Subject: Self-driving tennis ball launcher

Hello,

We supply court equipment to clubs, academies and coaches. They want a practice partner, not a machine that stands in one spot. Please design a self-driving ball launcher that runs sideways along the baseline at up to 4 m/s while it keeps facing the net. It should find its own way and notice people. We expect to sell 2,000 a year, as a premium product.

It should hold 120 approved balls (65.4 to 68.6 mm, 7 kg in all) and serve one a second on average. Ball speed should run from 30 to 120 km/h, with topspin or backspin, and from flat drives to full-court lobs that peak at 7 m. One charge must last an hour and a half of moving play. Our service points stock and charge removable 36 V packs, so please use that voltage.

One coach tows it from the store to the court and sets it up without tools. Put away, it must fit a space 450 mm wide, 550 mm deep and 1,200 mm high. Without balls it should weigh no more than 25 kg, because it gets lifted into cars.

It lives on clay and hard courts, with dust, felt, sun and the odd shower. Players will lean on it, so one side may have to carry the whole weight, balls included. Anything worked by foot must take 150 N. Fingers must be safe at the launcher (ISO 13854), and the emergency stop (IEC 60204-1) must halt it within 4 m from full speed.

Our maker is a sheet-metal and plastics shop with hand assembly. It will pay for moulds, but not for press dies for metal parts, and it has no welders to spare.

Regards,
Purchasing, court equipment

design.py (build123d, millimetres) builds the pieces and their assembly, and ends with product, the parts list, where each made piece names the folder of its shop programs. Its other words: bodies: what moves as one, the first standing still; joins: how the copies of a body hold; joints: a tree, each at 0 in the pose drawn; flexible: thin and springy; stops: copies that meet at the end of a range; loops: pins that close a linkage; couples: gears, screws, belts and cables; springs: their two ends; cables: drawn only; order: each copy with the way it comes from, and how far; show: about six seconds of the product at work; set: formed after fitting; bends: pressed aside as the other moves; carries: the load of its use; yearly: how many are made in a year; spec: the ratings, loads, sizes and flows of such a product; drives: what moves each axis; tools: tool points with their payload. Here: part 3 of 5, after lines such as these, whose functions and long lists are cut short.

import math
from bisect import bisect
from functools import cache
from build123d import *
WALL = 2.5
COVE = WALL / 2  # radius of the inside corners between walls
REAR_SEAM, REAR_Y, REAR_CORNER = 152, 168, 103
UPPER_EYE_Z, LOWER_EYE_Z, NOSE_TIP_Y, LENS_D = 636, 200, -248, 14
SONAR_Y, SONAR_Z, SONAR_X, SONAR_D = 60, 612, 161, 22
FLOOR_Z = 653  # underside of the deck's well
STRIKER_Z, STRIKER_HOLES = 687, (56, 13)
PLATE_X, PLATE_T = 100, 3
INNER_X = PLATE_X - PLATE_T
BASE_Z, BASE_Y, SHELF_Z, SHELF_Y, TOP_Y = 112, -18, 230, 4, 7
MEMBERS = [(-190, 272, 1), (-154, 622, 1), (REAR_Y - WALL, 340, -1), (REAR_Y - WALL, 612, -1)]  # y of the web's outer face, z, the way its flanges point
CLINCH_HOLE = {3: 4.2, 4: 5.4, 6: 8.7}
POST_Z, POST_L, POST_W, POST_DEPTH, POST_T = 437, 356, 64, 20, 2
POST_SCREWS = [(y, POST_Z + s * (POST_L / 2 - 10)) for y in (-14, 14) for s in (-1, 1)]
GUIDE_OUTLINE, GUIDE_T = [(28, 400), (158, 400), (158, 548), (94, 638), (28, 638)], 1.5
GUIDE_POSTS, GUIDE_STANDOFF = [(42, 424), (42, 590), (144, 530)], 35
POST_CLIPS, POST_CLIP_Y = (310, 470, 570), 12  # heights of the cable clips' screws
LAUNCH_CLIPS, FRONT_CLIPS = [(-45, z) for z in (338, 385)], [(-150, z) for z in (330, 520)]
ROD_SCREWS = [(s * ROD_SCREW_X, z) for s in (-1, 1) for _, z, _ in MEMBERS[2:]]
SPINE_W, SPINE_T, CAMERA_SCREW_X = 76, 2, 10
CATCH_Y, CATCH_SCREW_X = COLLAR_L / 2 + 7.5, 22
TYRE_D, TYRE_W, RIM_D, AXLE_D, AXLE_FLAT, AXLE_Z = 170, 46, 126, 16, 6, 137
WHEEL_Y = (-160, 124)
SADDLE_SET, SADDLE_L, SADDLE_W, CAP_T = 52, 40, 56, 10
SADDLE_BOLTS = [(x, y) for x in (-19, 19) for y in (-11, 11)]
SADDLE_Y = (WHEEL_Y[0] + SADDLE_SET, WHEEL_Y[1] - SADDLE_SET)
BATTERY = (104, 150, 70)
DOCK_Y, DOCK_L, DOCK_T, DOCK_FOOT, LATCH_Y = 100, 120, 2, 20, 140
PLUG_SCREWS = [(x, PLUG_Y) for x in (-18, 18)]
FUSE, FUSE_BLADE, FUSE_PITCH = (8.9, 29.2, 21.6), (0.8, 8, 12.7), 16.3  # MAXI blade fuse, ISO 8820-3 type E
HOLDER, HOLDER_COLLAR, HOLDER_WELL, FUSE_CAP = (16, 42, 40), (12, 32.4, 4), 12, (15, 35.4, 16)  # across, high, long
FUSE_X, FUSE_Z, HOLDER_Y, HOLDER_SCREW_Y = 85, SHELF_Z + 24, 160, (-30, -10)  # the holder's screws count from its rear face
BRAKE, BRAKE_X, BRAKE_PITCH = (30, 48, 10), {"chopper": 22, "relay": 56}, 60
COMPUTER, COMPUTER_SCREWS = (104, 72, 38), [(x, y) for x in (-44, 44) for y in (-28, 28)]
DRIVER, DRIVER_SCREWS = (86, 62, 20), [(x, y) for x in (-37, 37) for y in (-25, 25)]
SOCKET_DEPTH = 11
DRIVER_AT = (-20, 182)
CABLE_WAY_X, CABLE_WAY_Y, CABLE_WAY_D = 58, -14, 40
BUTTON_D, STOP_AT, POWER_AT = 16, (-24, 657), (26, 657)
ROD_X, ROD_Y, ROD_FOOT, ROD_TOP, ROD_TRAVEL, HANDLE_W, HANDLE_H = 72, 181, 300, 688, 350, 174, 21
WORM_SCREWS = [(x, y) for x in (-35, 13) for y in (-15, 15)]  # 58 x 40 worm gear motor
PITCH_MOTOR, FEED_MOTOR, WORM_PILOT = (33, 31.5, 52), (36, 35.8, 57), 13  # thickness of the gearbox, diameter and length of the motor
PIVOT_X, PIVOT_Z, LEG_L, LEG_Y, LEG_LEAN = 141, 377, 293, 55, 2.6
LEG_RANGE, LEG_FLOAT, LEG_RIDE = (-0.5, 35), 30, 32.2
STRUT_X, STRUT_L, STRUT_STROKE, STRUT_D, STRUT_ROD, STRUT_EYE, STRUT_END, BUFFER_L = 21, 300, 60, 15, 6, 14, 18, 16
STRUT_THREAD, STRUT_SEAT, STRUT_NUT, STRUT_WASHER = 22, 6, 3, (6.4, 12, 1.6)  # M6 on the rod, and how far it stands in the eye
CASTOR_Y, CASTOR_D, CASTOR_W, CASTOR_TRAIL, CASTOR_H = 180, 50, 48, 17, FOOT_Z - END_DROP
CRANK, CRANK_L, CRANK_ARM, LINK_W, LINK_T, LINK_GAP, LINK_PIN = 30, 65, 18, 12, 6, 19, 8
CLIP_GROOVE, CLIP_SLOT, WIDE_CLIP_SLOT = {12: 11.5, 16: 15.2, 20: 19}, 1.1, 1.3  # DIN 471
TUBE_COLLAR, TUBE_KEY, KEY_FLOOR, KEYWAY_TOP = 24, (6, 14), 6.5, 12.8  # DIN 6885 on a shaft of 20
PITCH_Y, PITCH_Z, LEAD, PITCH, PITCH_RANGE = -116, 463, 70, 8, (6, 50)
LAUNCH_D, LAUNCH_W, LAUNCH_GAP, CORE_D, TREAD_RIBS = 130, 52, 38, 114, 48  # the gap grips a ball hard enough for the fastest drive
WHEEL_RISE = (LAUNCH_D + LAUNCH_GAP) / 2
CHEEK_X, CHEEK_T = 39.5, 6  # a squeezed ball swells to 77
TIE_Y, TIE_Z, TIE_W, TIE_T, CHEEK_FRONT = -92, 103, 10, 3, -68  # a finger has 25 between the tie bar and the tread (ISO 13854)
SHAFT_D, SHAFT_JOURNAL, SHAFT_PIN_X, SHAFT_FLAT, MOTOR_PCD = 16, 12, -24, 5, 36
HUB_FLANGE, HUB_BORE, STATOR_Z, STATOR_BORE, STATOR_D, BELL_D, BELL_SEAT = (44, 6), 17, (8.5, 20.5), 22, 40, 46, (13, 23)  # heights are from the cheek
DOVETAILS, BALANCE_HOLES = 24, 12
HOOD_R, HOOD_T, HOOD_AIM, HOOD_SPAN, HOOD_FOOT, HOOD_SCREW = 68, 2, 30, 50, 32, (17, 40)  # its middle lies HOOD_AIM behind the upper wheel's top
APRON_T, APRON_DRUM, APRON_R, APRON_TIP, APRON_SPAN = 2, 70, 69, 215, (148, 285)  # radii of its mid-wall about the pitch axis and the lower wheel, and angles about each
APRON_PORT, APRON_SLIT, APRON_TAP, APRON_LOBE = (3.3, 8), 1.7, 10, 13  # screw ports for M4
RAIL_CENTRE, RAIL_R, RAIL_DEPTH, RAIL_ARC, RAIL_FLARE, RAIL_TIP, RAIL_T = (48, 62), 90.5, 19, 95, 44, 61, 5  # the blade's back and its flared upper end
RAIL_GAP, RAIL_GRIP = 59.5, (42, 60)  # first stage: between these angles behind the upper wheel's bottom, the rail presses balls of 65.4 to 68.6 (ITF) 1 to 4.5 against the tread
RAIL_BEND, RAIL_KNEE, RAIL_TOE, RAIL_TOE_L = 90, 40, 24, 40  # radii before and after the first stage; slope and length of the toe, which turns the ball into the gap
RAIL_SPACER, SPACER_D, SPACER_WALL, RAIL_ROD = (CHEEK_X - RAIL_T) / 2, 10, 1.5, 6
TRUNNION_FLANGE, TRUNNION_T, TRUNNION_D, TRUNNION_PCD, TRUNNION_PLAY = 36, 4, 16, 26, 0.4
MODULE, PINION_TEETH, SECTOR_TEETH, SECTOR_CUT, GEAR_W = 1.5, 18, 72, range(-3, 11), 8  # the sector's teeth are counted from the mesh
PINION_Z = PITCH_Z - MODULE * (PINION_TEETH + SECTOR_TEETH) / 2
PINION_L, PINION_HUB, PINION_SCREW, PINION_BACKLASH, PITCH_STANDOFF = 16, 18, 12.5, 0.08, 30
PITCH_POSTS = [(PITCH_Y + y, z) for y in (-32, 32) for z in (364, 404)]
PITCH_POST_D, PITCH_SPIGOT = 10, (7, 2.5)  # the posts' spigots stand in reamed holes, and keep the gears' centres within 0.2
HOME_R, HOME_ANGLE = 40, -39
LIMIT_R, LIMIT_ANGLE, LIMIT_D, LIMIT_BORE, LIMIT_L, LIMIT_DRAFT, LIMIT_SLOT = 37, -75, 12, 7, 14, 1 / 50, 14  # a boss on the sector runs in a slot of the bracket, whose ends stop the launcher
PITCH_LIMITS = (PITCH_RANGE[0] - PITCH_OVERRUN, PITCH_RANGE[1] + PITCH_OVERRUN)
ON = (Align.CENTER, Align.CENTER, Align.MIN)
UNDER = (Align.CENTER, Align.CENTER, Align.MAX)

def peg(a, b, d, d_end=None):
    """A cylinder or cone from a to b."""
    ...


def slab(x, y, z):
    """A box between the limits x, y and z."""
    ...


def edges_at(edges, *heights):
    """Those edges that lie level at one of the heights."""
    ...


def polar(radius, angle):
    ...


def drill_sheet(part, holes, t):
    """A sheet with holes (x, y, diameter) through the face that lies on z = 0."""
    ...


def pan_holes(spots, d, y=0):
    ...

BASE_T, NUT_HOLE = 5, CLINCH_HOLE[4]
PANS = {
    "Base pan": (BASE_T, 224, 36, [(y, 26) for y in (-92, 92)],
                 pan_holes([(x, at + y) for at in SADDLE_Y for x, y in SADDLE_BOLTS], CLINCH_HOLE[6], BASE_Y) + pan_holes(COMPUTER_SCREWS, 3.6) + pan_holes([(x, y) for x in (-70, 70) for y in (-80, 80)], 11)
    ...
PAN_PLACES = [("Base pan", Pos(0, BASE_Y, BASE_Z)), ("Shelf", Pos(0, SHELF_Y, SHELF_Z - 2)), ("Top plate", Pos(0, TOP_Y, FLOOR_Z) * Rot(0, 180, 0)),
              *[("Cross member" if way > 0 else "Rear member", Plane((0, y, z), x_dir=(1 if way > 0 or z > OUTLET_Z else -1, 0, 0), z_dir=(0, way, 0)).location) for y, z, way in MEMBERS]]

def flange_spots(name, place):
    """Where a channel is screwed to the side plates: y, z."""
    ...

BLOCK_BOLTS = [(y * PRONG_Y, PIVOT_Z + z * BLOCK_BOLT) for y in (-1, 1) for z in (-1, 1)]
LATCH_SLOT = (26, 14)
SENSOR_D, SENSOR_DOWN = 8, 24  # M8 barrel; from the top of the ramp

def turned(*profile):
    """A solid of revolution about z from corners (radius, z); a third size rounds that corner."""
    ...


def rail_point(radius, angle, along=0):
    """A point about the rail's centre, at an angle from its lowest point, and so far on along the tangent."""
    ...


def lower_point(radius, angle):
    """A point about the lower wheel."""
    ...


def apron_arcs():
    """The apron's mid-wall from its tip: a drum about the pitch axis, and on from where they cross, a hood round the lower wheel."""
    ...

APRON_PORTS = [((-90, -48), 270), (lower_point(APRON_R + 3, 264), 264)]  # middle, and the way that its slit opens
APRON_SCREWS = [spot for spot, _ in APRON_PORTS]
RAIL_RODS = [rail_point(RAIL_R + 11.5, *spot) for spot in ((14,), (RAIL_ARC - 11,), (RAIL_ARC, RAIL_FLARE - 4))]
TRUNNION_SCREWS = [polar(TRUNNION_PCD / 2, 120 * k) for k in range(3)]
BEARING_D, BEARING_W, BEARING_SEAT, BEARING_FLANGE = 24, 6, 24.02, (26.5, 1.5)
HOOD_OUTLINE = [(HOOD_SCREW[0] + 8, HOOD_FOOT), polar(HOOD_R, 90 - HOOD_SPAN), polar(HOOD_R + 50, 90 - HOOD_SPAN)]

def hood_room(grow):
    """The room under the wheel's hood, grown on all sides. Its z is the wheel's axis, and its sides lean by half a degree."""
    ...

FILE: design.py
def wheel_hood_moulding():
    with BuildPart() as hood:
        with BuildSketch():
            Polygon(*HOOD_OUTLINE, *[(-x, y) for x, y in HOOD_OUTLINE[::-1]], align=None)
        extrude(amount=2 * CHEEK_X, both=True)
        add(hood_room(HOOD_T), mode=Mode.INTERSECT)
        add(hood_room(0), mode=Mode.SUBTRACT)
    return hood.part


def make_wheel_hood():
    """The chute from the drop hole: a ball lands on it at every pitch, and rolls off its rear edge onto the rail. Its front edge is too close to the tread for a finger."""
    with BuildPart() as hood:
        add(wheel_hood_moulding())
        with Locations(*[(s * HOOD_SCREW[0], HOOD_SCREW[1]) for s in (-1, 1)]):
            Hole(2.25)
    return hood.part


def apron_section():
    drum, hood = apron_arcs()
    with BuildSketch() as section:
        with BuildLine():
            add([drum, hood])
            Line(lower_point(APRON_R + APRON_T / 2, APRON_SPAN[0]), drum @ 0)
            offset(amount=APRON_T / 2)
        make_face()
        for spot, way in APRON_PORTS:
            with Locations(spot):
                Circle(APRON_PORT[1] / 2)
                Circle(APRON_PORT[0] / 2, mode=Mode.SUBTRACT)
                Rectangle(APRON_PORT[1], APRON_SLIT, way, align=(Align.MIN, Align.CENTER), mode=Mode.SUBTRACT)
    return section.sketch


def make_wheel_apron():
    """It tilts with the launcher. Its tongue ends 3 to 4 from the tread; its drum stays 3 to 9 from the outlet's lip at every pitch, and its hood shuts in the wheel's front.
    So no finger is drawn in, and no ball falls in behind the lip."""
    with BuildPart() as apron:
        extrude(apron_section(), CHEEK_X, both=True)
        add([peg((*spot, s * CHEEK_X), (*spot, s * (CHEEK_X - APRON_TAP)), 4) for spot in APRON_SCREWS for s in (-1, 1)], mode=Mode.SUBTRACT)
    return apron.part


def make_tie_bar():
    with BuildPart() as bar:
        with BuildSketch():
            RectangleRounded(2 * (CHEEK_X + CHEEK_T) + 4, TIE_W, 2)
        extrude(amount=TIE_T)
    return drill_sheet(bar.part, [(s * (CHEEK_X + CHEEK_T / 2), 0, 3.4) for s in (-1, 1)], TIE_T)


def make_rail_blade():
    """Its tip reaches under a ball that lies against the rear shell. Its ramp is steeper than the highest pitch, so even a ball at rest rolls against the upper wheel,
    which carries it along the rail and into the gap."""
    back, tip = RAIL_R + RAIL_DEPTH, RAIL_FLARE + RAIL_TIP
    with BuildPart() as blade:
        with BuildSketch() as flat:
            with BuildLine():
                grip = CenterArc((0, WHEEL_RISE), LAUNCH_D / 2 + RAIL_GAP, RAIL_GRIP[0] - 90, RAIL_GRIP[1] - RAIL_GRIP[0])
                knee = JernArc(grip @ 0, -(grip % 0), RAIL_KNEE, RAIL_TOE - RAIL_GRIP[0])
                toe = PolarLine(knee @ 1, RAIL_TOE_L, RAIL_TOE + 180)
                chute = Line(rail_point(RAIL_R, RAIL_ARC), rail_point(RAIL_R, RAIL_ARC, tip), mode=Mode.PRIVATE)
                ramp = IntersectingLine(grip @ 1, grip % 1, chute)
                Polyline(ramp @ 1, *(rail_point(r, RAIL_ARC, along) for r, along in ((RAIL_R, tip), (RAIL_R + 7, tip), (back, RAIL_FLARE), (back, 0))))
                ThreePointArc(*(rail_point(back, a) for a in (0, RAIL_ARC / 2, RAIL_ARC)))
                Polyline(toe @ 1, rail_point(back, 0, -RAIL_DEPTH), rail_point(back, 0))
            make_face()
            fillet(flat.vertices().sort_by_distance(ramp @ 1)[0], RAIL_BEND)
            with Locations((0, -WHEEL_RISE)):
                Circle(APRON_R, mode=Mode.SUBTRACT)
            fillet(flat.vertices().sort_by(Axis.Y)[-2:], 2)
            fillet(flat.vertices().sort_by(Axis.X)[0], 1)
        extrude(amount=RAIL_T)
    return drill_sheet(blade.part, pan_holes(RAIL_RODS, RAIL_ROD + 0.4), RAIL_T)


def make_rail_spacer():
    return make_ring(SPACER_D - 2 * SPACER_WALL, SPACER_D, RAIL_SPACER)


CORE_HUB = (SHAFT_PIN_X - 5, LAUNCH_W / 2)
SHAFT_CLIP, FIXED_SIDE = CHEEK_X + CHEEK_T + 0.05, -CHEEK_X - CHEEK_T - BEARING_FLANGE[1]  # the outer face of the flanged bearing
SHAFT_ENDS, SHAFT_SHOULDERS = (-CHEEK_X - CHEEK_T - BELL_SEAT[1], SHAFT_CLIP + 3), (FIXED_SIDE + BEARING_W, CHEEK_X)
FLAT_END = SHAFT_ENDS[0] + BELL_SEAT[1] - BELL_SEAT[0] + 1
SHAFT_FIT, BEARING_FIT, BELL_FIT, SHAFT_TAP, SHAFT_DRILL = SHAFT_D - 0.04, SHAFT_JOURNAL + 0.01, SHAFT_JOURNAL - 0.04, 10, 13
SHAFT_GROOVES = [(FIXED_SIDE - 0.05 - CLIP_SLOT, SHAFT_JOURNAL), (CORE_HUB[1] + 0.05, SHAFT_D), (SHAFT_CLIP, SHAFT_JOURNAL)]  # left flank, size of the circlip


def make_wheel_shaft():
    """Its z is the robot's x; the motor's bell sits on the flat at its left end."""
    r, j, b, (left, right), (fixed, floating) = SHAFT_FIT / 2, BEARING_FIT / 2, BELL_FIT / 2, SHAFT_ENDS, SHAFT_SHOULDERS
    with BuildPart() as shaft:
        add(turned((0, left), (b - 0.5, left), (b, left + 0.5), (b, SHAFT_GROOVES[0][0] + 0.5), (j, SHAFT_GROOVES[0][0] + 0.5), (j, fixed), (r - 0.6, fixed), (r, fixed + 1),
                   (r, floating - 1), (r - 0.6, floating), (j, floating), (j, right - 0.5), (j - 0.5, right), (0, right)))
        add([make_ring(CLIP_GROOVE[d], 2 * d, CLIP_SLOT).moved(Pos(0, 0, z)) for z, d in SHAFT_GROOVES], mode=Mode.SUBTRACT)
        add(slab((SHAFT_FLAT, SHAFT_D), (-SHAFT_D, SHAFT_D), (left, FLAT_END)), mode=Mode.SUBTRACT)
        add([peg((0, 0, left), (0, 0, left + depth), d) for d, depth in ((4, SHAFT_TAP), (3.3, SHAFT_DRILL))], mode=Mode.SUBTRACT)
        add(peg((-SHAFT_D, 0, SHAFT_PIN_X), (SHAFT_D, 0, SHAFT_PIN_X), 4), mode=Mode.SUBTRACT)
    return shaft.part


def dovetails():
    """The ribs on the core's rim, under which the tread grips."""
    flank = [(CORE_D / 2 + x, y) for x, y in ((-1.5, 2.2), (-0.5, 2.2), (0.7, 1.3), (1.9, 2.4), (2.7, 2.4))]
    with BuildPart() as ribs:
        with BuildSketch():
            with PolarLocations(0, DOVETAILS):
                Polygon(*[(x, -y) for x, y in flank], *flank[::-1], align=None)
        extrude(amount=LAUNCH_W / 2 - 4, both=True, taper=0.6)
    return ribs.part


def wheel_core_moulding(core=False):
    half, rim, hub, web, bore = LAUNCH_W / 2, CORE_D / 2, 11.5, 1.6, SHAFT_D / 2 - 0.2 * core
    with BuildPart() as wheel:
        add(turned((bore - 0.4 * core, 0), (bore, CORE_HUB[0] + 0.8), (SHAFT_D / 2 + 0.8, CORE_HUB[0]), (hub - 0.5, CORE_HUB[0]), (hub, -web, COVE), (rim - 3.8, -web, COVE), (rim - 3.3, -half),
                   (rim - 0.3, -half), (rim, 0), (rim - 0.3, half), (rim - 3.3, half), (rim - 3.8, web, COVE), (hub, web, COVE), (hub - 0.4, CORE_HUB[1]), (bore, CORE_HUB[1])))
        with BuildSketch():
            with PolarLocations((hub + rim - 4) / 2, 6, 30):
                Rectangle(rim - hub, 2.4)
        extrude(amount=12, both=True, taper=1.2)
        fillet(wheel.edges(Select.NEW), 1)
        add(dovetails())
        with PolarLocations(rim - 10, BALANCE_HOLES, 15):
            Hole(1.6, 2)
        with BuildSketch(Plane.YZ):  # the slot finds the shaft's cross pin, stops on it and takes the torque
            flank = [(2.05, SHAFT_PIN_X + 2), (2.12, CORE_HUB[0] + 1), (3, CORE_HUB[0])]
            Polygon(*flank, *[(-y, z) for y, z in flank[::-1]], align=None)
        extrude(amount=hub + 1, both=True, mode=Mode.SUBTRACT)
    return wheel.part


def make_wheel_core():
    """Its rim is primed for the rubber. With its tread on, the wheel is buffed true on its bore, and balanced to G6.3 (ISO 21940) by rivets in the web's holes."""
    return wheel_core_moulding()


def make_tread():
    half, r, rim = LAUNCH_W / 2, LAUNCH_D / 2, CORE_D / 2
    with BuildPart() as tread:
        with BuildSketch(Plane.XZ):
            with BuildLine():
                ThreePointArc((r + 0.8, -half), (r, 0), (r + 0.8, half))
                Polyline((r + 0.8, half), (rim - 0.3, half), (rim, 0), (rim - 0.3, -half), (r + 0.8, -half))
            make_face()
        revolve(axis=Axis.Z)
        add(dovetails(), mode=Mode.SUBTRACT)
        grooves = [Pos(*polar(r + 1.3, a), z).position for z, shift in ((-17, 0.25), (0, 0.75), (17, 0.25)) for a in [(k + shift) * 360 / TREAD_RIBS for k in range(TREAD_RIBS)]]
        add([turned((0, -8.2), (2.4, -3), (2.4, 3), (0, 8.2)).moved(Pos(p) * Rot(0, 0, math.degrees(math.atan2(p.Y, p.X)))) for p in grooves], mode=Mode.SUBTRACT)
    return tread.part


TRUNNION_L = INNER_X - 1 - TRUNNION_PLAY - CHEEK_X - CHEEK_T  # to the shoulder, which runs on the flange of its bush
TRUNNION_END, TRUNNION_FIT, SECTOR_FIT = TRUNNION_L + 10, 11.94, TRUNNION_D - 0.06


def make_trunnion():
    r, j = SECTOR_FIT / 2, TRUNNION_FIT / 2
    with BuildPart() as trunnion:
        add(turned((0, 0), (TRUNNION_FLANGE / 2, 0), (TRUNNION_FLANGE / 2, TRUNNION_T), (r, TRUNNION_T), (r, TRUNNION_L - 0.5), (r - 0.5, TRUNNION_L), (j, TRUNNION_L), (j, TRUNNION_END - 0.5), (j - 0.5, TRUNNION_END), (0, TRUNNION_END)))
        with Locations(*TRUNNION_SCREWS):
            Hole(2.25, TRUNNION_T)
    return trunnion.part


def gear_teeth(count, angles, backlash):
    """Involute teeth of 20 degrees whose middles lie at the angles, as one run of edges along the root circle."""
    pitch = MODULE * count / 2
    base, tip, root = pitch * math.cos(math.radians(20)), pitch + MODULE, pitch - 1.25 * MODULE
    involute = lambda r: math.tan(math.acos(base / r)) - math.acos(base / r)
    half = lambda r: math.degrees((math.pi * MODULE / 2 - backlash) / (2 * pitch) + involute(pitch) - involute(max(r, base)))
    radii = [root + (tip - root) * k / 5 for k in range(6)]
    edges = []
    for a in angles:
        edges += [Edge.make_spline([Vector(polar(r, a - half(r))) for r in radii]), Edge.make_line(polar(tip, a - half(tip)), polar(tip, a + half(tip))),
                  Edge.make_spline([Vector(polar(r, a + half(r))) for r in radii[::-1]]), Edge.make_line(polar(root, a + half(root)), polar(root, a + 360 / count - half(root)))]
    return edges


SECTOR_WEB = 4


def pitch_sector_moulding(bore):
    """Its web lies on the trunnion's flange, and its rim on the cheek. Its reamed bore centres it."""
    angles = [PITCH - 90 + (k + 0.5) * 360 / SECTOR_TEETH for k in SECTOR_CUT]
    teeth = gear_teeth(SECTOR_TEETH, angles, 0.15)[:-1]
    hub, inner = TRUNNION_FLANGE / 2, MODULE * SECTOR_TEETH / 2 - 5.5
    with BuildPart() as sector:
        with BuildSketch():
            with BuildLine():
                add(teeth)
                Polyline(teeth[-1] @ 1, polar(hub - 2, angles[-1] + 50), polar(hub - 2, angles[0] - 50), teeth[0] @ 0)
            make_face()
            Circle(hub)
        extrude(amount=GEAR_W)
        Cone(inner + 0.2, inner, GEAR_W - SECTOR_WEB, align=ON, mode=Mode.SUBTRACT)
        with Locations((*polar(HOME_R, HOME_ANGLE), GEAR_W)):  # seat of the home magnet
            Hole(3.1, 3)
        with Locations((*polar(LIMIT_R, LIMIT_ANGLE), GEAR_W)):  # boss of the end stops
            Cone(LIMIT_D / 2, LIMIT_D / 2 - LIMIT_L * LIMIT_DRAFT, LIMIT_L, align=ON)
            Cone(LIMIT_BORE / 2, LIMIT_BORE / 2 + LIMIT_L * LIMIT_DRAFT, LIMIT_L, align=ON, mode=Mode.SUBTRACT)
        fillet([edge for face in sector.faces().filter_by(GeomType.CONE) for edge in edges_at(face.edges(), GEAR_W)], 1)
    return drill_sheet(sector.part, [(0, 0, bore), *pan_holes(TRUNNION_SCREWS, 4.5)], GEAR_W)


def make_pitch_sector():
    return pitch_sector_moulding(TRUNNION_D)


def make_pinion():
    with BuildPart() as pinion:
        extrude(Face(Wire(gear_teeth(PINION_TEETH, [360 * k / PINION_TEETH for k in range(PINION_TEETH)], PINION_BACKLASH))), GEAR_W + 1, dir=(0, 0, 1))
        Cylinder(PINION_HUB / 2, PINION_L, align=ON)
        Hole(4)
        add(peg((0, 0, PINION_SCREW), (PINION_HUB, 0, PINION_SCREW), 4), mode=Mode.SUBTRACT)
    return pinion.part


HOME_AT = tuple(a + b for a, b in zip((PITCH_Y, PITCH_Z), polar(HOME_R, HOME_ANGLE - PITCH_RANGE[0])))


def make_pitch_bracket():
    """Its x and y are the robot's y and z."""
    rise = INNER_X - PITCH_STANDOFF - PLATE_T - (CHEEK_X + CHEEK_T + GEAR_W)  # from the sector's face to the bracket's
    half = math.degrees(math.asin((LIMIT_D / 2 - rise * LIMIT_DRAFT) / LIMIT_R))
    ends = (LIMIT_ANGLE - PITCH_LIMITS[1] - half, LIMIT_ANGLE - PITCH_LIMITS[0] + half)
    with BuildPart() as bracket:
        with BuildSketch():
            with Locations((PITCH_Y + 1, PINION_Z + 3)):
                RectangleRounded(84, 96, 7)
        extrude(amount=PLATE_T)
        with BuildSketch() as slot:  # its ends are the pitch stops
            with Locations((PITCH_Y, PITCH_Z)):
                Circle(LIMIT_R + LIMIT_SLOT / 2)
                Circle(LIMIT_R - LIMIT_SLOT / 2, mode=Mode.SUBTRACT)
                Polygon((0, 0), *(polar(2 * LIMIT_R, end) for end in ends), align=None, mode=Mode.INTERSECT)
            fillet(slot.vertices(), 3)
        extrude(amount=PLATE_T, mode=Mode.SUBTRACT)
    screws = pan_holes([(PITCH_Y + y, PINION_Z + x) for x, y in WORM_SCREWS], 4.5)
    return drill_sheet(bracket.part, [(PITCH_Y, PINION_Z, WORM_PILOT), (*HOME_AT, SENSOR_D + 0.3), *pan_holes(PITCH_POSTS, PITCH_SPIGOT[0]), *screws], PLATE_T)


SPIGOT_FIT, POST_TAP = PITCH_SPIGOT[0] - 0.04, 11


def make_pitch_post():
    r, spigot, end = PITCH_POST_D / 2, SPIGOT_FIT / 2, PITCH_STANDOFF / 2 + PITCH_SPIGOT[1]
    half = [(1.65, end - POST_TAP), (2, end - POST_TAP), (2, end), (spigot - 0.4, end), (spigot, end - 0.4), (spigot, PITCH_STANDOFF / 2), (r, PITCH_STANDOFF / 2)]
    return turned(*[(x, -z) for x, z in half], *half[::-1])


# ---------------------------------------------------------------- bought parts

def screw(d, length, head, height, top, socket, point=0.0):
    """A screw whose head bears on z = 0; top is the diameter of the head's crown, and point the length of a thread-forming tip."""
    tip = [(0.1 * d, -length), (d / 2, point - length)] if point else [(0.38 * d, -length), (d / 2, 0.12 * d - length)]
    crown = [(head / 2, 0.9 * height)] if top > 0.8 * head else [(head / 2, 0.55 * height)] if point else [(head / 2, 0.15 * height), (0.455 * head, 0.4 * height)]
    with BuildPart() as part:
        add(turned((0, -length), *tip, (d / 2, 0), (head / 2, 0), *crown, (top / 2, height), (0, height)))
        with BuildSketch(Plane.XY.offset(height)):
            if point:
                Rectangle(socket, 0.22 * d)
                Rectangle(0.22 * d, socket)
            else:
                RegularPolygon(socket / 2, 6, major_radius=False)
        extrude(amount=-0.55 * height, mode=Mode.SUBTRACT)
    return part.part


def make_button_screw(d, length):  # ISO 7380
    return screw(d, length, 1.9 * d, 0.55 * d, 0.82 * d, {3: 2, 4: 2.5}[d])


def make_cap_screw(d, length):  # ISO 4762
    head = {5: 8.5, 6: 10}[d]
    return screw(d, length, head, d, 0.9 * head, d - 1)


def make_shoulder_screw(d, length):  # ISO 7379
    with BuildPart() as part:
        add(screw(d - 1, length + 9.5, 10, 4.5, 9, 3))
        Cylinder(d / 2 - 0.015, length, align=UNDER)
    return part.part


def make_blind_rivet(grip):
    """As set, with a large flange."""
    return turned((0, 1.5), (2, 1.5), (4.75, 0.45), (4.75, 0), (1.6, 0), (1.6, -grip), (2.3, -grip - 0.2), (2.3, -grip - 1.5), (1.5, -grip - 3.2), (0, -grip - 3.2))


def make_tapping_screw(d, length):
    return screw(d, length, 1.89 * d, 0.83 * d, 1.27 * d, d, 0.8 * d)


def make_set_screw(length):  # ISO 4026 M4
    with BuildPart() as part:
        add(turned((0, -length), (1.55, -length), (2, 0.5 - length), (2, 0), (0, 0)))
        with BuildSketch():
            RegularPolygon(1, 6, major_radius=False)
        extrude(amount=-1.9, mode=Mode.SUBTRACT)
    return part.part


def make_nut(d, flats, height, insert=0):
    with BuildPart() as nut:
        with BuildSketch():
            RegularPolygon(flats / 2, 6, major_radius=False)
        extrude(amount=height)
        Cylinder(0.46 * flats, height + insert, align=ON)
        Hole(d / 2)
    return nut.part


def make_clinch_nut(d):
    body, height = {3: (6.3, 1.5), 4: (7.9, 2), 6: (11, 4)}[d]
    return turned((d / 2, -0.9), (CLINCH_HOLE[d] / 2, -0.9), (CLINCH_HOLE[d] / 2, 0), (body / 2, 0), (body / 2, height), (d / 2, height))


def make_ring(bore, outside, length):
    return turned((bore / 2, 0), (outside / 2, 0), (outside / 2, length), (bore / 2, length))


def make_dowel(d, length):
    return turned((0, 0), (0.4 * d, 0), (d / 2, 0.1 * d), (d / 2, length - 0.1 * d), (0.4 * d, length), (0, length))


def make_parallel_key():
    with BuildPart() as key:
        with BuildSketch():
            SlotOverall(*TUBE_KEY[::-1])
        extrude(amount=TUBE_KEY[0])
        chamfer(key.edges().filter_by(Axis.Z, reverse=True), 0.3)
    return key.part


def make_flanged_ring():
    """The outer ring of a flanged bearing; its flange lies on z = 0."""
    flange, t = BEARING_FLANGE
    return turned((8.2, t - BEARING_W), (BEARING_D / 2, t - BEARING_W), (BEARING_D / 2, 0), (flange / 2, 0), (flange / 2, t), (8.2, t))


def strut_span(swing):
    """From the gas spring's upper pin to the crank pin: outward, up."""
    down, out = polar(LEG_L, LEG_LEAN + swing)
    return Vector(out - CRANK - STRUT_X, -down)


STRUT_FITTED, STRUT_BODY = strut_span(0).length, STRUT_L - STRUT_STROKE - STRUT_END


BUFFER_FOOT = STRUT_FITTED - strut_span(LEG_RIDE).length + STRUT_BODY + BUFFER_L


def strut_eye(z, way):
    """A gas spring's z runs from its upper pin to its lower one, and the pins lie along y."""
    with BuildPart() as eye:
        with BuildSketch(Plane.XZ):
            with Locations((0, z)):
                Circle(STRUT_EYE / 2)
                with Locations((0, way * STRUT_END / 2)):
                    Rectangle(9, STRUT_END)
                Circle(LINK_PIN / 2 + 0.05, mode=Mode.SUBTRACT)
        extrude(amount=LINK_T / 2, both=True)
    return eye.part


def make_strut_tube():
    r, bore = STRUT_D / 2, STRUT_ROD / 2 + 0.1
    with BuildPart() as tube:
        add(turned((0, STRUT_END), (r - 2, STRUT_END), (r, STRUT_END + 2), (r, STRUT_BODY - 10), (r - 0.6, STRUT_BODY - 9), (r, STRUT_BODY - 8), (r, STRUT_BODY - 1), (r - 1, STRUT_BODY),
                   (bore, STRUT_BODY), (bore, STRUT_BODY - 2 * STRUT_STROKE), (0, STRUT_BODY - 2 * STRUT_STROKE)))
        add(strut_eye(0, 1))
    return tube.part


STRUT_TIP = STRUT_FITTED - STRUT_END + STRUT_SEAT


def make_strut_rod():
    return peg((0, 0, STRUT_TIP - STRUT_SEAT - 2 * STRUT_STROKE), (0, 0, STRUT_TIP), STRUT_ROD)


def make_strut_eye():
    with BuildPart() as eye:
        add(strut_eye(0, 1))
        add(peg((0, 0, STRUT_END), (0, 0, STRUT_END - STRUT_SEAT - 1), 10))
        with Locations((0, 0, STRUT_END)):
            Hole(STRUT_ROD / 2, STRUT_SEAT)
    return eye.part


def make_strut_buffer():
    """It stands on two locked nuts, which move it by 3.6 each way. With the robot on its tyres on a flat floor, they are set so that it just touches the tube."""
    return turned((STRUT_ROD / 2, BUFFER_L), (STRUT_ROD / 2, 0), *[(STRUT_D / 2 - k % 2, BUFFER_L * k / 4) for k in range(5)])


def make_flanged_bush(bore, outside, length, flange, t):
    return turned((bore / 2 + 0.03, t - length), (outside / 2 - 0.3, t - length), (outside / 2, t + 0.8 - length), (outside / 2, 0), (flange / 2, 0), (flange / 2, t), (bore / 2 + 0.03, t))


def make_circlip(groove, width, lug, t=1):  # DIN 471
    with BuildPart() as clip:
        with BuildSketch():
            with Locations((0, 0.2 * width)):
                Circle(groove / 2 + 0.8 * width)
            with Locations((0, -0.3 * groove)):
                Rectangle(10, groove, align=(Align.CENTER, Align.MAX))
            Circle(groove / 2 + lug, mode=Mode.INTERSECT)
            Circle(groove / 2, mode=Mode.SUBTRACT)
            Rectangle(3.3, groove, align=(Align.CENTER, Align.MAX), mode=Mode.SUBTRACT)
        extrude(amount=t)
    return clip.part


STANDOFF_THREAD = 10


def make_standoff(length):
    with BuildPart() as standoff:
        Cylinder(4.13, length, align=ON)
        chamfer(standoff.edges().filter_by(GeomType.CIRCLE), 0.56)
        with BuildSketch():
            RegularPolygon(3.5, 6, major_radius=False, rotation=30)
        extrude(amount=length, mode=Mode.INTERSECT)
        with Locations((0, 0, length), Plane.YX.location):
            Hole(2, STANDOFF_THREAD)
    return standoff.part


def make_fuse():
    """It plugs in along -z, and its blades begin at z = 0."""
    with BuildPart() as fuse:
        Box(*FUSE, align=ON)
        chamfer(fuse.edges().group_by(Axis.Z)[-1], 1)
        with GridLocations(1, FUSE_PITCH, 1, 2):
            Box(*FUSE_BLADE, align=UNDER)
    return fuse.part


FUSE_FLOOR = HOLDER_COLLAR[2] - HOLDER_WELL


def make_fuse_holder():
    """Its origin is the fuse's axis on its rear face, and y points up."""
    base = SHELF_Z - FUSE_Z
    with BuildPart() as holder:
        with Locations((0, base, 0)):
            Box(*HOLDER, align=(Align.CENTER, Align.MIN, Align.MAX))
        Box(*HOLDER_COLLAR, align=ON)
        with Locations((0, 0, FUSE_FLOOR)):
            Box(FUSE[0] + 0.4, FUSE[1] + 0.4, HOLDER_WELL, align=ON, mode=Mode.SUBTRACT)
            with GridLocations(1, FUSE_PITCH, 1, 2):
                Box(FUSE_BLADE[0] - 0.04, FUSE_BLADE[1] + 0.4, FUSE_BLADE[2] + 0.5, align=UNDER, mode=Mode.SUBTRACT)  # its contacts pinch the blades
        add([peg((0, base, z), (0, base + 7, z), 3) for z in HOLDER_SCREW_Y], mode=Mode.SUBTRACT)
    return holder.part


def make_fuse_cap():
    with BuildPart() as cap:
        Box(*FUSE_CAP, align=ON)
        fillet([*cap.edges().filter_by(Axis.Z), *cap.edges().group_by(Axis.Z)[-1]], 1.5)
        Box(*HOLDER_COLLAR[:2], FUSE_CAP[2] - 1.5, align=ON, mode=Mode.SUBTRACT)
    return cap.part


def make_brake_resistor():
    with BuildPart() as resistor:
        Box(*BRAKE, align=ON)
        chamfer(resistor.edges().filter_by(Axis.Y).group_by(Axis.Z)[-1], 2)
        Box(BRAKE[0], BRAKE_PITCH + 10, 1.5, align=ON)
        with Locations((0, -BRAKE_PITCH / 2), (0, BRAKE_PITCH / 2)):
            Hole(1.7)
    return resistor.part


def make_stud():
    return turned((0, -16), (1.9, -16), (2.5, -15.4), (2.5, 0), (0, 0))


def make_grommet():
    r = CABLE_WAY_D / 2
    return turned((r - 4, -4.2), (r + 3, -4.2), (r + 4, -3.2), (r + 4, -2), (r, -2), (r, 0), (r + 4, 0), (r + 4, 1.2), (r + 3, 2.2), (r - 4, 2.2))


CLIP_BAND, CLIP_LEG = 1.2, 8  # a P-clip's thickness, and its screw's distance from the bundle


def make_cable_clip(d):
    """Its screw is at the origin, and the bundle runs along y."""
    with BuildPart() as clip:
        with BuildSketch(Plane.XZ):
            with Locations((5, 0)):
                Rectangle(5 + CLIP_LEG + d / 2, 2 * CLIP_BAND, align=(Align.MAX, Align.MIN))
            with Locations((-CLIP_LEG - d / 2, CLIP_BAND + d / 2)):
                Circle(CLIP_BAND + d / 2)
                Circle(d / 2, mode=Mode.SUBTRACT)
        extrude(amount=5, both=True)
        Hole(2.2)
    return clip.part

def make_hub_stator():
    """Stator and axle; z points out of the wheel, and the flat up along y."""
    with BuildPart() as stator:
        add(turned((0, -SADDLE_SET - 22), (AXLE_D / 2, -SADDLE_SET - 22), (AXLE_D / 2, -15), (54, -15), (54, 15), (AXLE_D / 2, 15), (AXLE_D / 2, 21), (0, 21)))
        add(slab((-9, 9), (AXLE_FLAT, 9), (-80, -SADDLE_SET + SADDLE_L / 2 + 1)), mode=Mode.SUBTRACT)
    return stator.part


def make_hub_rotor():
    rim, bore = RIM_D / 2, AXLE_D / 2 + 0.05
    with BuildPart() as rotor:
        add(turned((bore, -24), (rim, -24), (rim, 23), (rim - 1, 24), (47, 24), (46, 20), (42, 20), (40, 25), (0, 26), (0, 21.2), (bore, 21.2), (bore, 15.2), (54.5, 15.2), (54.5, -15.2), (bore, -15.2)))
        with PolarLocations(46, 24):  # the scalloped edge of the cover
            with Locations((0, 0, 20)):
                Cone(2.6, 2, 3.6, align=ON)
        with Locations((0, 0, 24)):  # cover screws
            with PolarLocations(55, 6, 30):
                Hole(3.6, 2)
                with Locations((0, 0, -2)):
                    Cone(2.8, 1.8, 1.8, align=ON)
    return rotor.part


def make_tyre():
    with BuildPart() as tyre:
        with BuildSketch(Plane.XZ) as section:
            with Locations((RIM_D / 2, 0)):
                Rectangle((TYRE_D - RIM_D) / 2, TYRE_W, align=(Align.MIN, Align.CENTER))
            fillet(section.vertices().group_by(Axis.X)[-1], 15)
        revolve(axis=Axis.Z)
        for s in (-1, 1):  # shoulder grooves
            with Locations((0, 0, s * 15)):
                with PolarLocations(TYRE_D / 2 + 0.5, 24, 4 * s):
                    Box(6, 2.5, 20, rotation=(s * 35, -s * 22, 0), mode=Mode.SUBTRACT)
    return tyre.part


CASTOR_AXLE, CASTOR_BODY = CASTOR_D / 2 - CASTOR_H, 22


def make_castor_stem():
    with BuildPart() as stem:
        add(turned((0, -28), (4, -28), (4, 19), (3.3, 20), (0, 20)))
        with BuildSketch():
            RegularPolygon(6.5, 6, major_radius=False)
        extrude(amount=-4)
    return stem.part


def make_castor_body():
    with BuildPart() as body:
        with Locations((CASTOR_TRAIL, 0, CASTOR_AXLE)):
            Cylinder(CASTOR_D / 2 - 2.5, CASTOR_BODY, rotation=(90, 0, 0))
        with Locations((0, 0, -4.05)):
            Cylinder(CASTOR_BODY / 2 - 3, 34, align=UNDER)
            Hole(4.08, 24.2)
        with Locations(Plane((CASTOR_TRAIL, 0, CASTOR_AXLE), z_dir=(0, 1, 0))):
            Hole(4.08)
    return body.part


def make_castor_wheels():
    r, inside, outside = CASTOR_D / 2, CASTOR_BODY / 2 + 0.3, CASTOR_W / 2
    wheel = [(4, inside), (r - 1, inside), (r, inside + 1), (r, outside - 2.5), (r - 2, outside - 1), (r - 3, outside - 1.6), (r - 4, outside - 1), (0, outside)]
    return turned(*[(a, -z) for a, z in wheel[::-1]], *wheel)


LEAD_TAB = 31  # reach of the stator's keyed socket


def make_launch_stator():
    """Stack, windings, and the board with the Hall sensors and the socket. Its z = 0 is the cheek's face."""
    (foot, top), bore, r = STATOR_Z, STATOR_BORE / 2, STATOR_D / 2
    with BuildPart() as stator:
        add(turned((bore, foot), (14, foot), (14, foot - 2), (r + 2, foot - 2), (r + 2, foot - 1), (r - 1, foot - 1), (r - 1, foot), (r, foot), (r, top), (r - 1, top),
                   (r - 2, top + 2), (15, top + 2), (14, top), (bore, top)))
        add([slab((r, LEAD_TAB), (-7, 7), (foot - 2, foot - 1)), slab((HUB_FLANGE[0] / 2 + 1, LEAD_TAB), (-7, 7), (1, foot - 2))])
    return stator.part


def make_launch_rotor():
    (foot, floor), r, hub = BELL_SEAT, BELL_D / 2, HUB_BORE / 2 - 0.5
    with BuildPart() as rotor:
        add(turned((2.25, floor + 2.5), (r - 1, floor + 2.5), (r, floor + 1.5), (r, STATOR_Z[0] - 0.5), (STATOR_D / 2 + 0.5, STATOR_Z[0] - 0.5), (STATOR_D / 2 + 0.5, floor),
                   (hub, floor), (hub, foot), (SHAFT_JOURNAL / 2 + 0.5, foot), (SHAFT_JOURNAL / 2, foot + 0.5), (SHAFT_JOURNAL / 2, floor), (2.25, floor)))
        add(slab((SHAFT_FLAT + 0.03, 6.5), (-4, 4), (foot + 0.5, floor)))
    return rotor.part


def encoder_socket(thickness, can, length):
    return Plane((-46 - length, can / 2 - 1.25, -thickness / 2), x_dir=(0, 0, 1), z_dir=(0, 1, 0))


def make_worm_motor(thickness, can, length):
    """Gearbox, motor, and the encoder with the socket for all six wires; the shaft points to z and the motor to -x."""
    with BuildPart() as motor:
        with BuildSketch():
            with Locations((-11, 0)):
                RectangleRounded(58, 40, 3)
        extrude(amount=-thickness)
        Cylinder(WORM_PILOT / 2 - 0.02, 1.5, align=ON)
        add([peg((-40 - start, 0, -thickness / 2), (-40 - end, 0, -thickness / 2), d) for start, end, d in ((0, length, can), (length, length + 10, can - 2.5))])
        add(keyed_socket(encoder_socket(thickness, can, length)), mode=Mode.SUBTRACT)
        Hole(4.05, 31)
        with Locations(*WORM_SCREWS):
            Hole(2, 6)
    return motor.part


def make_worm_shaft():
    with BuildPart() as shaft:
        add(turned((0, -30.9), (4, -30.9), (4, 14.6), (3.6, 15), (0, 15)))
        add(slab((3, 5), (-5, 5), (3, 16)), mode=Mode.SUBTRACT)
    return shaft.part


PLUG_DEPTH = 6


def keyed_socket(plane):
    """The hollow of a small socket under a face, keyed by a cut corner."""
    return Solid.extrude(Face(plane * Wire.make_polygon([(-5, -2.5), (5, -2.5), (5, 1), (3.5, 2.5), (-5, 2.5)])), plane.z_dir * -PLUG_DEPTH)


def make_unit(size, screws, sockets=(), fins=0):
    """A closed electronic unit that is screwed on from under its base."""
    with BuildPart() as unit:
        with BuildSketch():
            RectangleRounded(*size[:2], 3)
        extrude(amount=size[2])
        with Locations(*screws):
            Hole(1.5, 7)
        for x, y in sockets:  # keyed by a cut corner
            with BuildSketch(Plane((x, y, size[2]))):
                Polygon((-7, -7), (7, -7), (7, 4), (4, 7), (-7, 7), align=None)
            extrude(amount=-SOCKET_DEPTH, mode=Mode.SUBTRACT)
        if fins:
            with Locations((0, 0, size[2])):
                with GridLocations(size[0] / (fins + 1), 1, fins, 1):
                    Box(3.5, size[1], size[2] / 2, mode=Mode.SUBTRACT)
    return unit.part


CAMERA_SCREWS = [(-CAMERA_SCREW_X, 0), (CAMERA_SCREW_X, 0)]


def make_camera():
    with BuildPart() as camera:
        add(make_unit((30, 30, 22), CAMERA_SCREWS))
        add(turned((0, 22), (LENS_D / 2, 22), (LENS_D / 2, 46), (5.5, 46), (4, 44.5), (2.5, 45.3), (0, 45.6)))  # M12 lens
        add([keyed_socket(Plane((s * 15, 0, 11), x_dir=(0, 1, 0), z_dir=(s, 0, 0))) for s in (-1, 1)], mode=Mode.SUBTRACT)
    return camera.part


def make_battery():
    """Its origin is the middle of its rear face's lower edge."""
    w, l, h = BATTERY
    latch = LATCH_Y - REAR_Y + LATCH_SLOT[1] / 2 - 0.1
    with BuildPart() as pack:
        with BuildSketch(Plane.XZ):
            with Locations((0, h / 2)):
                RectangleRounded(w, h, 5)
        extrude(amount=l)
        with BuildSketch(Plane.YZ):  # latch
            Polygon((latch - 10, h), (latch, h), (latch, h + 1.2), (latch - 2, h + 1.2), align=None)
        extrude(amount=10, both=True)
        with Locations((0, 0, 22)):  # grip
            Box(64, 30, 18, mode=Mode.SUBTRACT)
        with Locations((0, 0, h - 12)):  # release key
            Box(26, 6, 12)
        add([peg((x, -l, 15), (x, 11 - l, 15), 4.05) for x in (-8, 8)], mode=Mode.SUBTRACT)
    return pack.part


def make_battery_plug():
    with BuildPart() as plug:
        add(make_unit((48, 18, 28), [(x, 0) for x, _ in PLUG_SCREWS]))
        add([peg((x, 9, 15), (x, 19, 15), 4) for x in (-8, 8)])
    return plug.part


def make_sonar():
    r = SONAR_D / 2
    with BuildPart() as sonar:
        add(turned((0, -22), (r - 1, -22), (r, -12), (r, 0), (r + 4.5, 0), (r + 4.5, 2.5), (r + 3, 4), (8.5, 4), (8, 3), (0, 3)))
        add(keyed_socket(Plane.YX.offset(22)), mode=Mode.SUBTRACT)
    return sonar.part


SENSOR_L = 22


def make_sensor(head=6):
    rim = [(0, -1.5), (head, -1.5), (head, 0)] if head else [(0, 0)]
    with BuildPart() as sensor:
        add(turned(*rim, (SENSOR_D / 2, 0), (SENSOR_D / 2, SENSOR_L), (0, SENSOR_L)))
        with BuildSketch(Plane.XY.offset(SENSOR_L)):  # M8 connector, keyed by a flat
            Circle(2.9)
            with Locations((3.2, 0)):
                Rectangle(2, 6, mode=Mode.SUBTRACT)
        extrude(amount=-PLUG_DEPTH, mode=Mode.SUBTRACT)
    return sensor.part


STOP_D = 16  # threaded body in the hole
STOP_COLLAR = 20  # collar diameter
STOP_COLLAR_H = 5  # collar height
STOP_HEAD = 30  # mushroom head diameter
STOP_HEAD_H = 14  # head height
STOP_RISE = 27  # head's top above the panel
STOP_TRAVEL = 4  # travel to the latch
STOP_PANEL = 2  # panel thickness that it is drawn for
STOP_MAX_PANEL = 3.5  # thickest panel
STOP_NUT = 20  # fixing ring diameter
STOP_NUT_H = 4  # fixing ring height
STOP_DEEP = 28  # depth behind the panel's front
STOP_BLOCK = 17.8  # side of the contact block


def make_stop_body():
    with BuildPart() as body:
        Cylinder(STOP_COLLAR / 2, STOP_COLLAR_H, align=(Align.CENTER, Align.CENTER, Align.MIN))
        fillet(body.edges().group_by(Axis.Z)[-1], 1.2)
        Cylinder(STOP_D / 2, STOP_MAX_PANEL + STOP_NUT_H + 2, rotation=(180, 0, 0), align=(Align.CENTER, Align.CENTER, Align.MIN))
        with Locations((0, 0, STOP_COLLAR_H)):
            Cylinder(0.41 * STOP_D + 0.15, 2 * STOP_TRAVEL + 2, mode=Mode.SUBTRACT)  # the head's stem slides here
    return body.part


def make_stop_head():
    with BuildPart() as head:
        with Locations((0, 0, STOP_RISE - STOP_HEAD_H / 2)):
            Cylinder(STOP_HEAD / 2, STOP_HEAD_H)
        fillet(head.edges().group_by(Axis.Z)[-1], 0.5 * STOP_HEAD_H)
        fillet(head.edges().group_by(Axis.Z)[0], 1.5)
        with Locations((0, 0, STOP_COLLAR_H - 0.8)):
            Cylinder(0.41 * STOP_D, STOP_RISE - STOP_COLLAR_H - 2, align=(Align.CENTER, Align.CENTER, Align.MIN))
        with BuildSketch(Plane.XY.offset(STOP_RISE)):  # arrows that show the way to turn
            for a in (0, 120, 240):
                SlotArc(CenterArc((0, 0), 0.19 * STOP_HEAD, a, 60), 0.035 * STOP_HEAD)
                with Locations(Location((*polar(0.19 * STOP_HEAD, a), 0), (0, 0, a + 30))):
                    RegularPolygon(0.07 * STOP_HEAD, 3)
        extrude(amount=-0.7, mode=Mode.SUBTRACT)
    return head.part


def make_stop_nut():
    with BuildPart() as nut:
        with Locations((0, 0, -STOP_PANEL - STOP_NUT_H / 2)):
            Cylinder(STOP_NUT / 2, STOP_NUT_H)
            with PolarLocations(STOP_NUT / 2, 12):
                Cylinder(0.05 * STOP_NUT, STOP_NUT_H, mode=Mode.SUBTRACT)
            Cylinder(STOP_D / 2, STOP_NUT_H, mode=Mode.SUBTRACT)
    return nut.part


def make_stop_contacts():
    top = -STOP_MAX_PANEL - STOP_NUT_H - 2
    with BuildPart() as contacts:
        with Locations((0, 0, top - 3)):
            Box(STOP_COLLAR, STOP_COLLAR, 6)  # coupling on the body's end
        fillet(contacts.edges().filter_by(Axis.Z), 2)
        with Locations((0, 0, (top - 6 - STOP_DEEP) / 2)):
            Box(STOP_BLOCK, STOP_BLOCK, STOP_DEEP + top - 6)
        add(keyed_socket(Plane.YX.offset(STOP_DEEP)), mode=Mode.SUBTRACT)
    return contacts.part


def make_power_button():
    r = BUTTON_D / 2
    with BuildPart() as button:
        add(turned((0, -28), (r - 0.5, -28), (r - 0.5, -12), (r, -12), (r, 0), (r + 1.5, 0), (r + 1.5, 1), (r - 1, 2), (r - 2, 1.2), (0, 1.2)))
        add(keyed_socket(Plane.YX.offset(28)), mode=Mode.SUBTRACT)
    return button.part


def make_rod_guide():
    """The fixed part of the telescopic handle, in the robot's frame."""
    with BuildPart() as guide:
        for x in (-ROD_X, ROD_X):
            add(peg((x, ROD_Y, ROD_FOOT), (x, ROD_Y, ROD_TOP), 20))
        for _, z, _ in MEMBERS[2:]:
            add(slab((-ROD_X - 8, ROD_X + 8), (REAR_Y, REAR_Y + 5), (z - 9, z + 9)))
            add([slab((x - 12, x + 12), (REAR_Y, ROD_Y + 12), (z - 12, z + 12)) for x in (-ROD_X, ROD_X)])
        for x in (-ROD_X, ROD_X):
            add([peg((x, ROD_Y, ROD_FOOT + 3), (x, ROD_Y, ROD_FOOT + 24 + ROD_TRAVEL), 18), peg((x, ROD_Y, ROD_FOOT + 3), (x, ROD_Y, ROD_TOP), 16.2)], mode=Mode.SUBTRACT)
        add([peg((x, REAR_Y, z), (x, ROD_Y, z), 4.5) for x, z in ROD_SCREWS], mode=Mode.SUBTRACT)
    return guide.part


def make_pull_rod():
    with BuildPart() as rod:
        with BuildSketch(Plane((0, ROD_Y, ROD_TOP), x_dir=(1, 0, 0), z_dir=(0, -1, 0))) as grip:
            with BuildLine():
                crown = ThreePointArc((-HANDLE_W / 2, HANDLE_H - 4), (0, HANDLE_H), (HANDLE_W / 2, HANDLE_H - 4))
                Polyline(crown @ 0, (-HANDLE_W / 2, 0), (HANDLE_W / 2, 0), crown @ 1)
            make_face()
            fillet(grip.vertices().group_by(Axis.Y)[-1], 8)
        extrude(amount=12, both=True)
        fillet([e for f in rod.faces().filter_by(Axis.Y) for e in f.edges()], 4)
        with BuildSketch(Plane((0, ROD_Y, ROD_TOP + HANDLE_H + 0.8))):  # release key
            SlotOverall(52, 14)
        extrude(amount=-4)
        for x in (-ROD_X, ROD_X):
            add([peg((x, ROD_Y, ROD_FOOT + 4), (x, ROD_Y, ROD_TOP + 2), 16), peg((x, ROD_Y, ROD_FOOT + 4), (x, ROD_Y, ROD_FOOT + 24), 17.8)])
    return rod.part


SPEAR_Z = -10  # the widest line of the striker's head, from the middle of its plate


def make_striker():
    with BuildPart() as striker:
        with BuildSketch():
            RectangleRounded(STRIKER_HOLES[0] + 11, STRIKER_HOLES[1] + 12, 2.5)
            with GridLocations(*STRIKER_HOLES, 2, 2):
                Circle(1.7, mode=Mode.SUBTRACT)
        extrude(amount=1.5)
        with BuildSketch():
            half = [(0, SPEAR_Z - 8), (8, SPEAR_Z), (8, SPEAR_Z + 2), (4.5, SPEAR_Z + 5.5), (4.5, 12)]
            Polygon(*half, *[(-x, y) for x, y in half[:0:-1]], align=None)
        extrude(amount=10)
    return striker.part


def make_catch():
    """Base, two jaws and their springs; it stands on z = 0."""
    grip = STRIKER_Z + SPEAR_Z - FLOOR_Z - WALL
    with BuildPart() as catch:
        Box(60, 8, 9, align=ON)
        for s in (-1, 1):
            with BuildSketch(Plane.XZ):
                jaw = [(3, 8), (15, 8), (19, 14), (15, grip + 1), (10, grip + 7), (7.4, grip + 5), (7.4, grip + 2.65), (8.3, grip + 1.75), (9.5, grip - 3), (3, 14)]
                Polygon(*[(s * x, z) for x, z in jaw[::s]], align=None)
            extrude(amount=3, both=True)
            add(peg((s * 6.5, -4, 12.5), (s * 6.5, 4, 12.5), 6))  # the jaw's rivet
            with Locations((s * 24, 0, 9)):
                add(turned((0, 0), *[(2.6 + k % 2, 1.5 * k) for k in range(11)], (0, 15)))
            with Locations((s * CATCH_SCREW_X, 0, 0)):
                Hole(1.5, 7)
    return catch.part


# ---------------------------------------------------------------- where each copy stands, and how it gets there

# Screws, set screws and studs without a lock nut have a locking patch on their thread; they are listed by their plain standard
PLACES, PLACE_OF, BODIES, JOINS, JOINTS, STOPS, BENDS = {}, {}, {"frame": []}, [], [], [], []
SIDES = {1: "right", -1: "left"}
UP, DOWN, FRONT, REAR, RIGHT, LEFT = [0, 0, 1], [0, 0, -1], [0, -1, 0], [0, 1, 0], [1, 0, 0], [-1, 0, 0]


def put(piece, place=Pos(), body="frame", on=None, by="press"):
    """Adds a copy of a piece to a body, joins it to the copy named in on, and gives its name."""
    PLACES.setdefault(piece, []).append(place)
    name = f"{piece}-{len(PLACES[piece])}"
    PLACE_OF[name] = place
    BODIES.setdefault(body, []).append(name)
    JOINS.extend([name, other, by] for other in ([on] if isinstance(on, str) else on or []))
    return name


def facing(at, way, x_dir=None):
    return Plane(at, x_dir=x_dir, z_dir=way).location


def along_y(y, end):
    """A place on the y axis whose z points to that end, and whose y points up."""
    return facing((0, y, 0), (0, end, 0), (-end, 0, 0))


def across(x):
    """A place on the x axis whose x, y and z are the robot's y, z and x."""
    return Plane.YZ.offset(x).location


def fit(names, way=None, travel=50):
    """Steps of the order: the copies come from way, or each along its own z."""
    steps = {}
    for name in [names] if isinstance(names, str) else names:
        own = way or [round(v, 5) + 0 for v in Plane(PLACE_OF[name]).z_dir]
        steps.setdefault(tuple(own), []).append(name)
    return [{"put": copies, "from": list(own), "travel": travel} for own, copies in steps.items()]


def group(name, first, steps, way, travel):
    """What is built aside, and then put on as one."""
    return [{"group": name, "steps": [{"put": [first] if isinstance(first, str) else first}, *steps]}, {"put": ["@" + name], "from": list(way), "travel": travel}]


def hinge(name, on, moves, place, axis, **more):
    JOINTS.append({"name": name, "type": "hinge", "on": on, "moves": moves, "at": list(place.position), "axis": list(axis), **more})


def clinch(sheet, places, d=4):
    """Steps that press clinch nuts into a sheet."""
    return fit([put(f"Clinch nut M{d}", place, on=sheet) for place in places], travel=10)


CLIPS = {}


def clip(run, d, place, sheet_t, body="frame"):
    """A P-clip of a run of cables, with a screw through the sheet and a lock nut."""
    CLIPS.setdefault(run, []).append(place * Pos(-CLIP_LEG - d / 2, 0, CLIP_BAND + d / 2))
    steps, over = fit(put(f"Cable clip {d}", place, body), travel=25), place * Pos(0, 0, 2 * CLIP_BAND)
    if not sheet_t:
        return steps + fit(put("Screw M4x8", over, body), travel=15)
    return steps + fit(put("Screw M4x12", place * facing((0, 0, -sheet_t), DOWN)), travel=20) + fit(put("Lock nut M4", over), travel=20)


def channel(name, place):
    """A channel, the clinch nuts in its flanges, and its screws on the right and on the left."""
    copy, t = put(name, place), PANS[name][0]
    spots = flange_spots(name, place)
    nuts = clinch(copy, [facing((s * (INNER_X - t), y, z), (-s, 0, 0)) for s in SIDES for y, z in spots])
    return copy, nuts, {s: [put("Screw M4x12" if t > 2 else "Screw M4x8", facing((s * PLATE_X, y, z), (s, 0, 0))) for y, z in spots] for s in SIDES}


def build_base():
    """The base pan with both hub motors and the vision computer."""
    base, steps, screws = channel(*PAN_PLACES[0])
    steps += clinch(base, [facing((x, at + y, BASE_Z), DOWN) for at in SADDLE_Y for x, y in SADDLE_BOLTS], 6)
    for end, name, y, at in zip((-1, 1), ("front wheel", "rear wheel"), WHEEL_Y, SADDLE_Y):
        place = Pos(0, 0, AXLE_Z) * along_y(y, end)
        steps += fit(put("Axle saddle", Pos(0, at, AXLE_Z)), UP)
        steps += fit([put("Hub stator", place), put("Hub rotor", place, name), put("Tyre", place, name)], UP, 100)
        steps += fit(put("Axle cap", Pos(0, at, AXLE_Z + AXLE_FLAT)), UP)
        steps += fit([put("Screw M6x45", Pos(u, at + v, AXLE_Z + AXLE_FLAT + CAP_T)) for u, v in SADDLE_BOLTS])
        hinge(name, "frame", name, place, REAR)
    steps += fit(put("Vision computer", Pos(0, BASE_Y, BASE_Z + BASE_T)), UP)
    steps += fit([put("Screw M3x10", facing((x, BASE_Y + y, BASE_Z), DOWN)) for x, y in COMPUTER_SCREWS])
    return [{"put": [base]}, *steps], screws


def on_standoffs(s, spots, length, t):
    """The standoffs of a plate inside side s, and the screws that hold them to the side plate."""
    face = INNER_X - length
    steps = fit([put(f"Standoff M4x{length}", facing((s * face, *spot), (s, 0, 0))) for spot in spots])
    steps += fit([put("Screw M4x8", facing((s * (face - t), *spot), (-s, 0, 0))) for spot in spots])
    return steps, fit([put("Screw M4x10", facing((s * PLATE_X, *spot), (s, 0, 0))) for spot in spots])


def on_washers(screw, places, body="frame"):
    """M4 screws with separate washers, which go on first."""
    return fit([put("Washer M4", place, body) for place in places]) + fit([put(screw, place * Pos(0, 0, 0.8), body) for place in places])


def build_pitch_drive():
    face, gear = INNER_X - PITCH_STANDOFF, CHEEK_X + CHEEK_T + 1.5
    bracket, motor = put("Pitch bracket", across(face - PLATE_T)), facing((face, PITCH_Y, PINION_Z), LEFT, UP)
    steps = fit([put("Worm motor", motor), put("Worm motor shaft", motor * Rot(0, 0, 180), "pinion")], RIGHT)
    steps += fit([put("Screw M4x8", motor * Pos(u, v, PLATE_T)) for u, v in WORM_SCREWS])
    steps += fit(put("Pinion", across(gear) * Pos(PITCH_Y, PINION_Z) * Rot(0, 0, -90), "pinion"), LEFT)
    steps += fit(put("Set screw M4x6", facing((gear + PINION_SCREW, PITCH_Y, PINION_Z - PINION_HUB / 2), DOWN), "pinion"), travel=15)
    steps += fit(put("Home sensor", across(HOME_X) * Pos(*HOME_AT)), LEFT)  # its two nuts set the gap to the magnet
    steps += fit([put("Sensor nut", facing((x, *HOME_AT), way)) for x, way in ((face, RIGHT), (face - PLATE_T, LEFT))])
    steps += fit([put("Pitch post", facing((face + PITCH_STANDOFF / 2, *spot), RIGHT)) for spot in PITCH_POSTS])
    steps += on_washers("Screw M4x10", [facing((face - PLATE_T, *spot), LEFT) for spot in PITCH_POSTS])
    hinge("pinion", "frame", "pinion", motor, LEFT)
    return group("pitch drive", bracket, steps, LEFT, 60) + on_washers("Screw M4x10", [facing((PLATE_X, *spot), RIGHT) for spot in PITCH_POSTS])


def build_side(s):
    """A side plate with its leg post, ball guide and motor driver; the right one carries the pitch drive, the left one most of the cables."""
    side, inward, outward, (y, z) = SIDES[s], (-s, 0, 0), (s, 0, 0), DRIVER_AT
    plate = put("Side plate", across(s * (PLATE_X - PLATE_T / 2) - PLATE_T / 2))
    steps = fit(put("Pitch bush", facing((s * INNER_X, PITCH_Y, PITCH_Z), inward), on=plate))
    web = facing((s * INNER_X, 0, POST_Z), inward, (0, -s, 0))
    post, inside = put("Leg post", web), web * Pos(0, -POST_Z, POST_T)
    fitted = clinch(post, [inside * Pos(*spot) for spot in BLOCK_BOLTS], 6) + clinch(post, [inside * Pos(*spot) for spot in POST_SCREWS])
    fitted += [step for height in POST_CLIPS for step in clip(side, 8 - 2 * s, inside * Pos(POST_CLIP_Y, height), POST_T)]
    steps += group(f"{side} post", post, fitted, inward, 40) + fit([put("Screw M4x8", facing((s * PLATE_X, *spot), outward)) for spot in POST_SCREWS])
    steps += fit(put("Motor driver", facing((s * INNER_X, y, z), inward, REAR)))
    steps += fit([put("Screw M3x8", facing((s * PLATE_X, y + u, z + v), outward)) for u, v in DRIVER_SCREWS])
    guide = put("Ball guide", across(s * (INNER_X - GUIDE_STANDOFF - GUIDE_T / 2) - GUIDE_T / 2))
    posts, screws = on_standoffs(s, GUIDE_POSTS, GUIDE_STANDOFF, GUIDE_T)
    steps += group(f"{side} guide", guide, posts, inward, 40) + screws
    if s > 0:
        steps += build_pitch_drive()
    else:
        steps += [step for run, d, spots in (("launch", 10, LAUNCH_CLIPS), ("front", 8, FRONT_CLIPS)) for spot in spots for step in clip(run, d, across(-INNER_X) * Pos(*spot), PLATE_T)]
    return group(f"{side} side", plate, steps, outward, 90)


PITCH_AXIS = Pos(0, PITCH_Y, PITCH_Z) * Rot(-PITCH, 0, 0)
LAUNCHER = PITCH_AXIS * Pos(0, LEAD, 0)
HOME_X = CHEEK_X + CHEEK_T + GEAR_W + 3.5
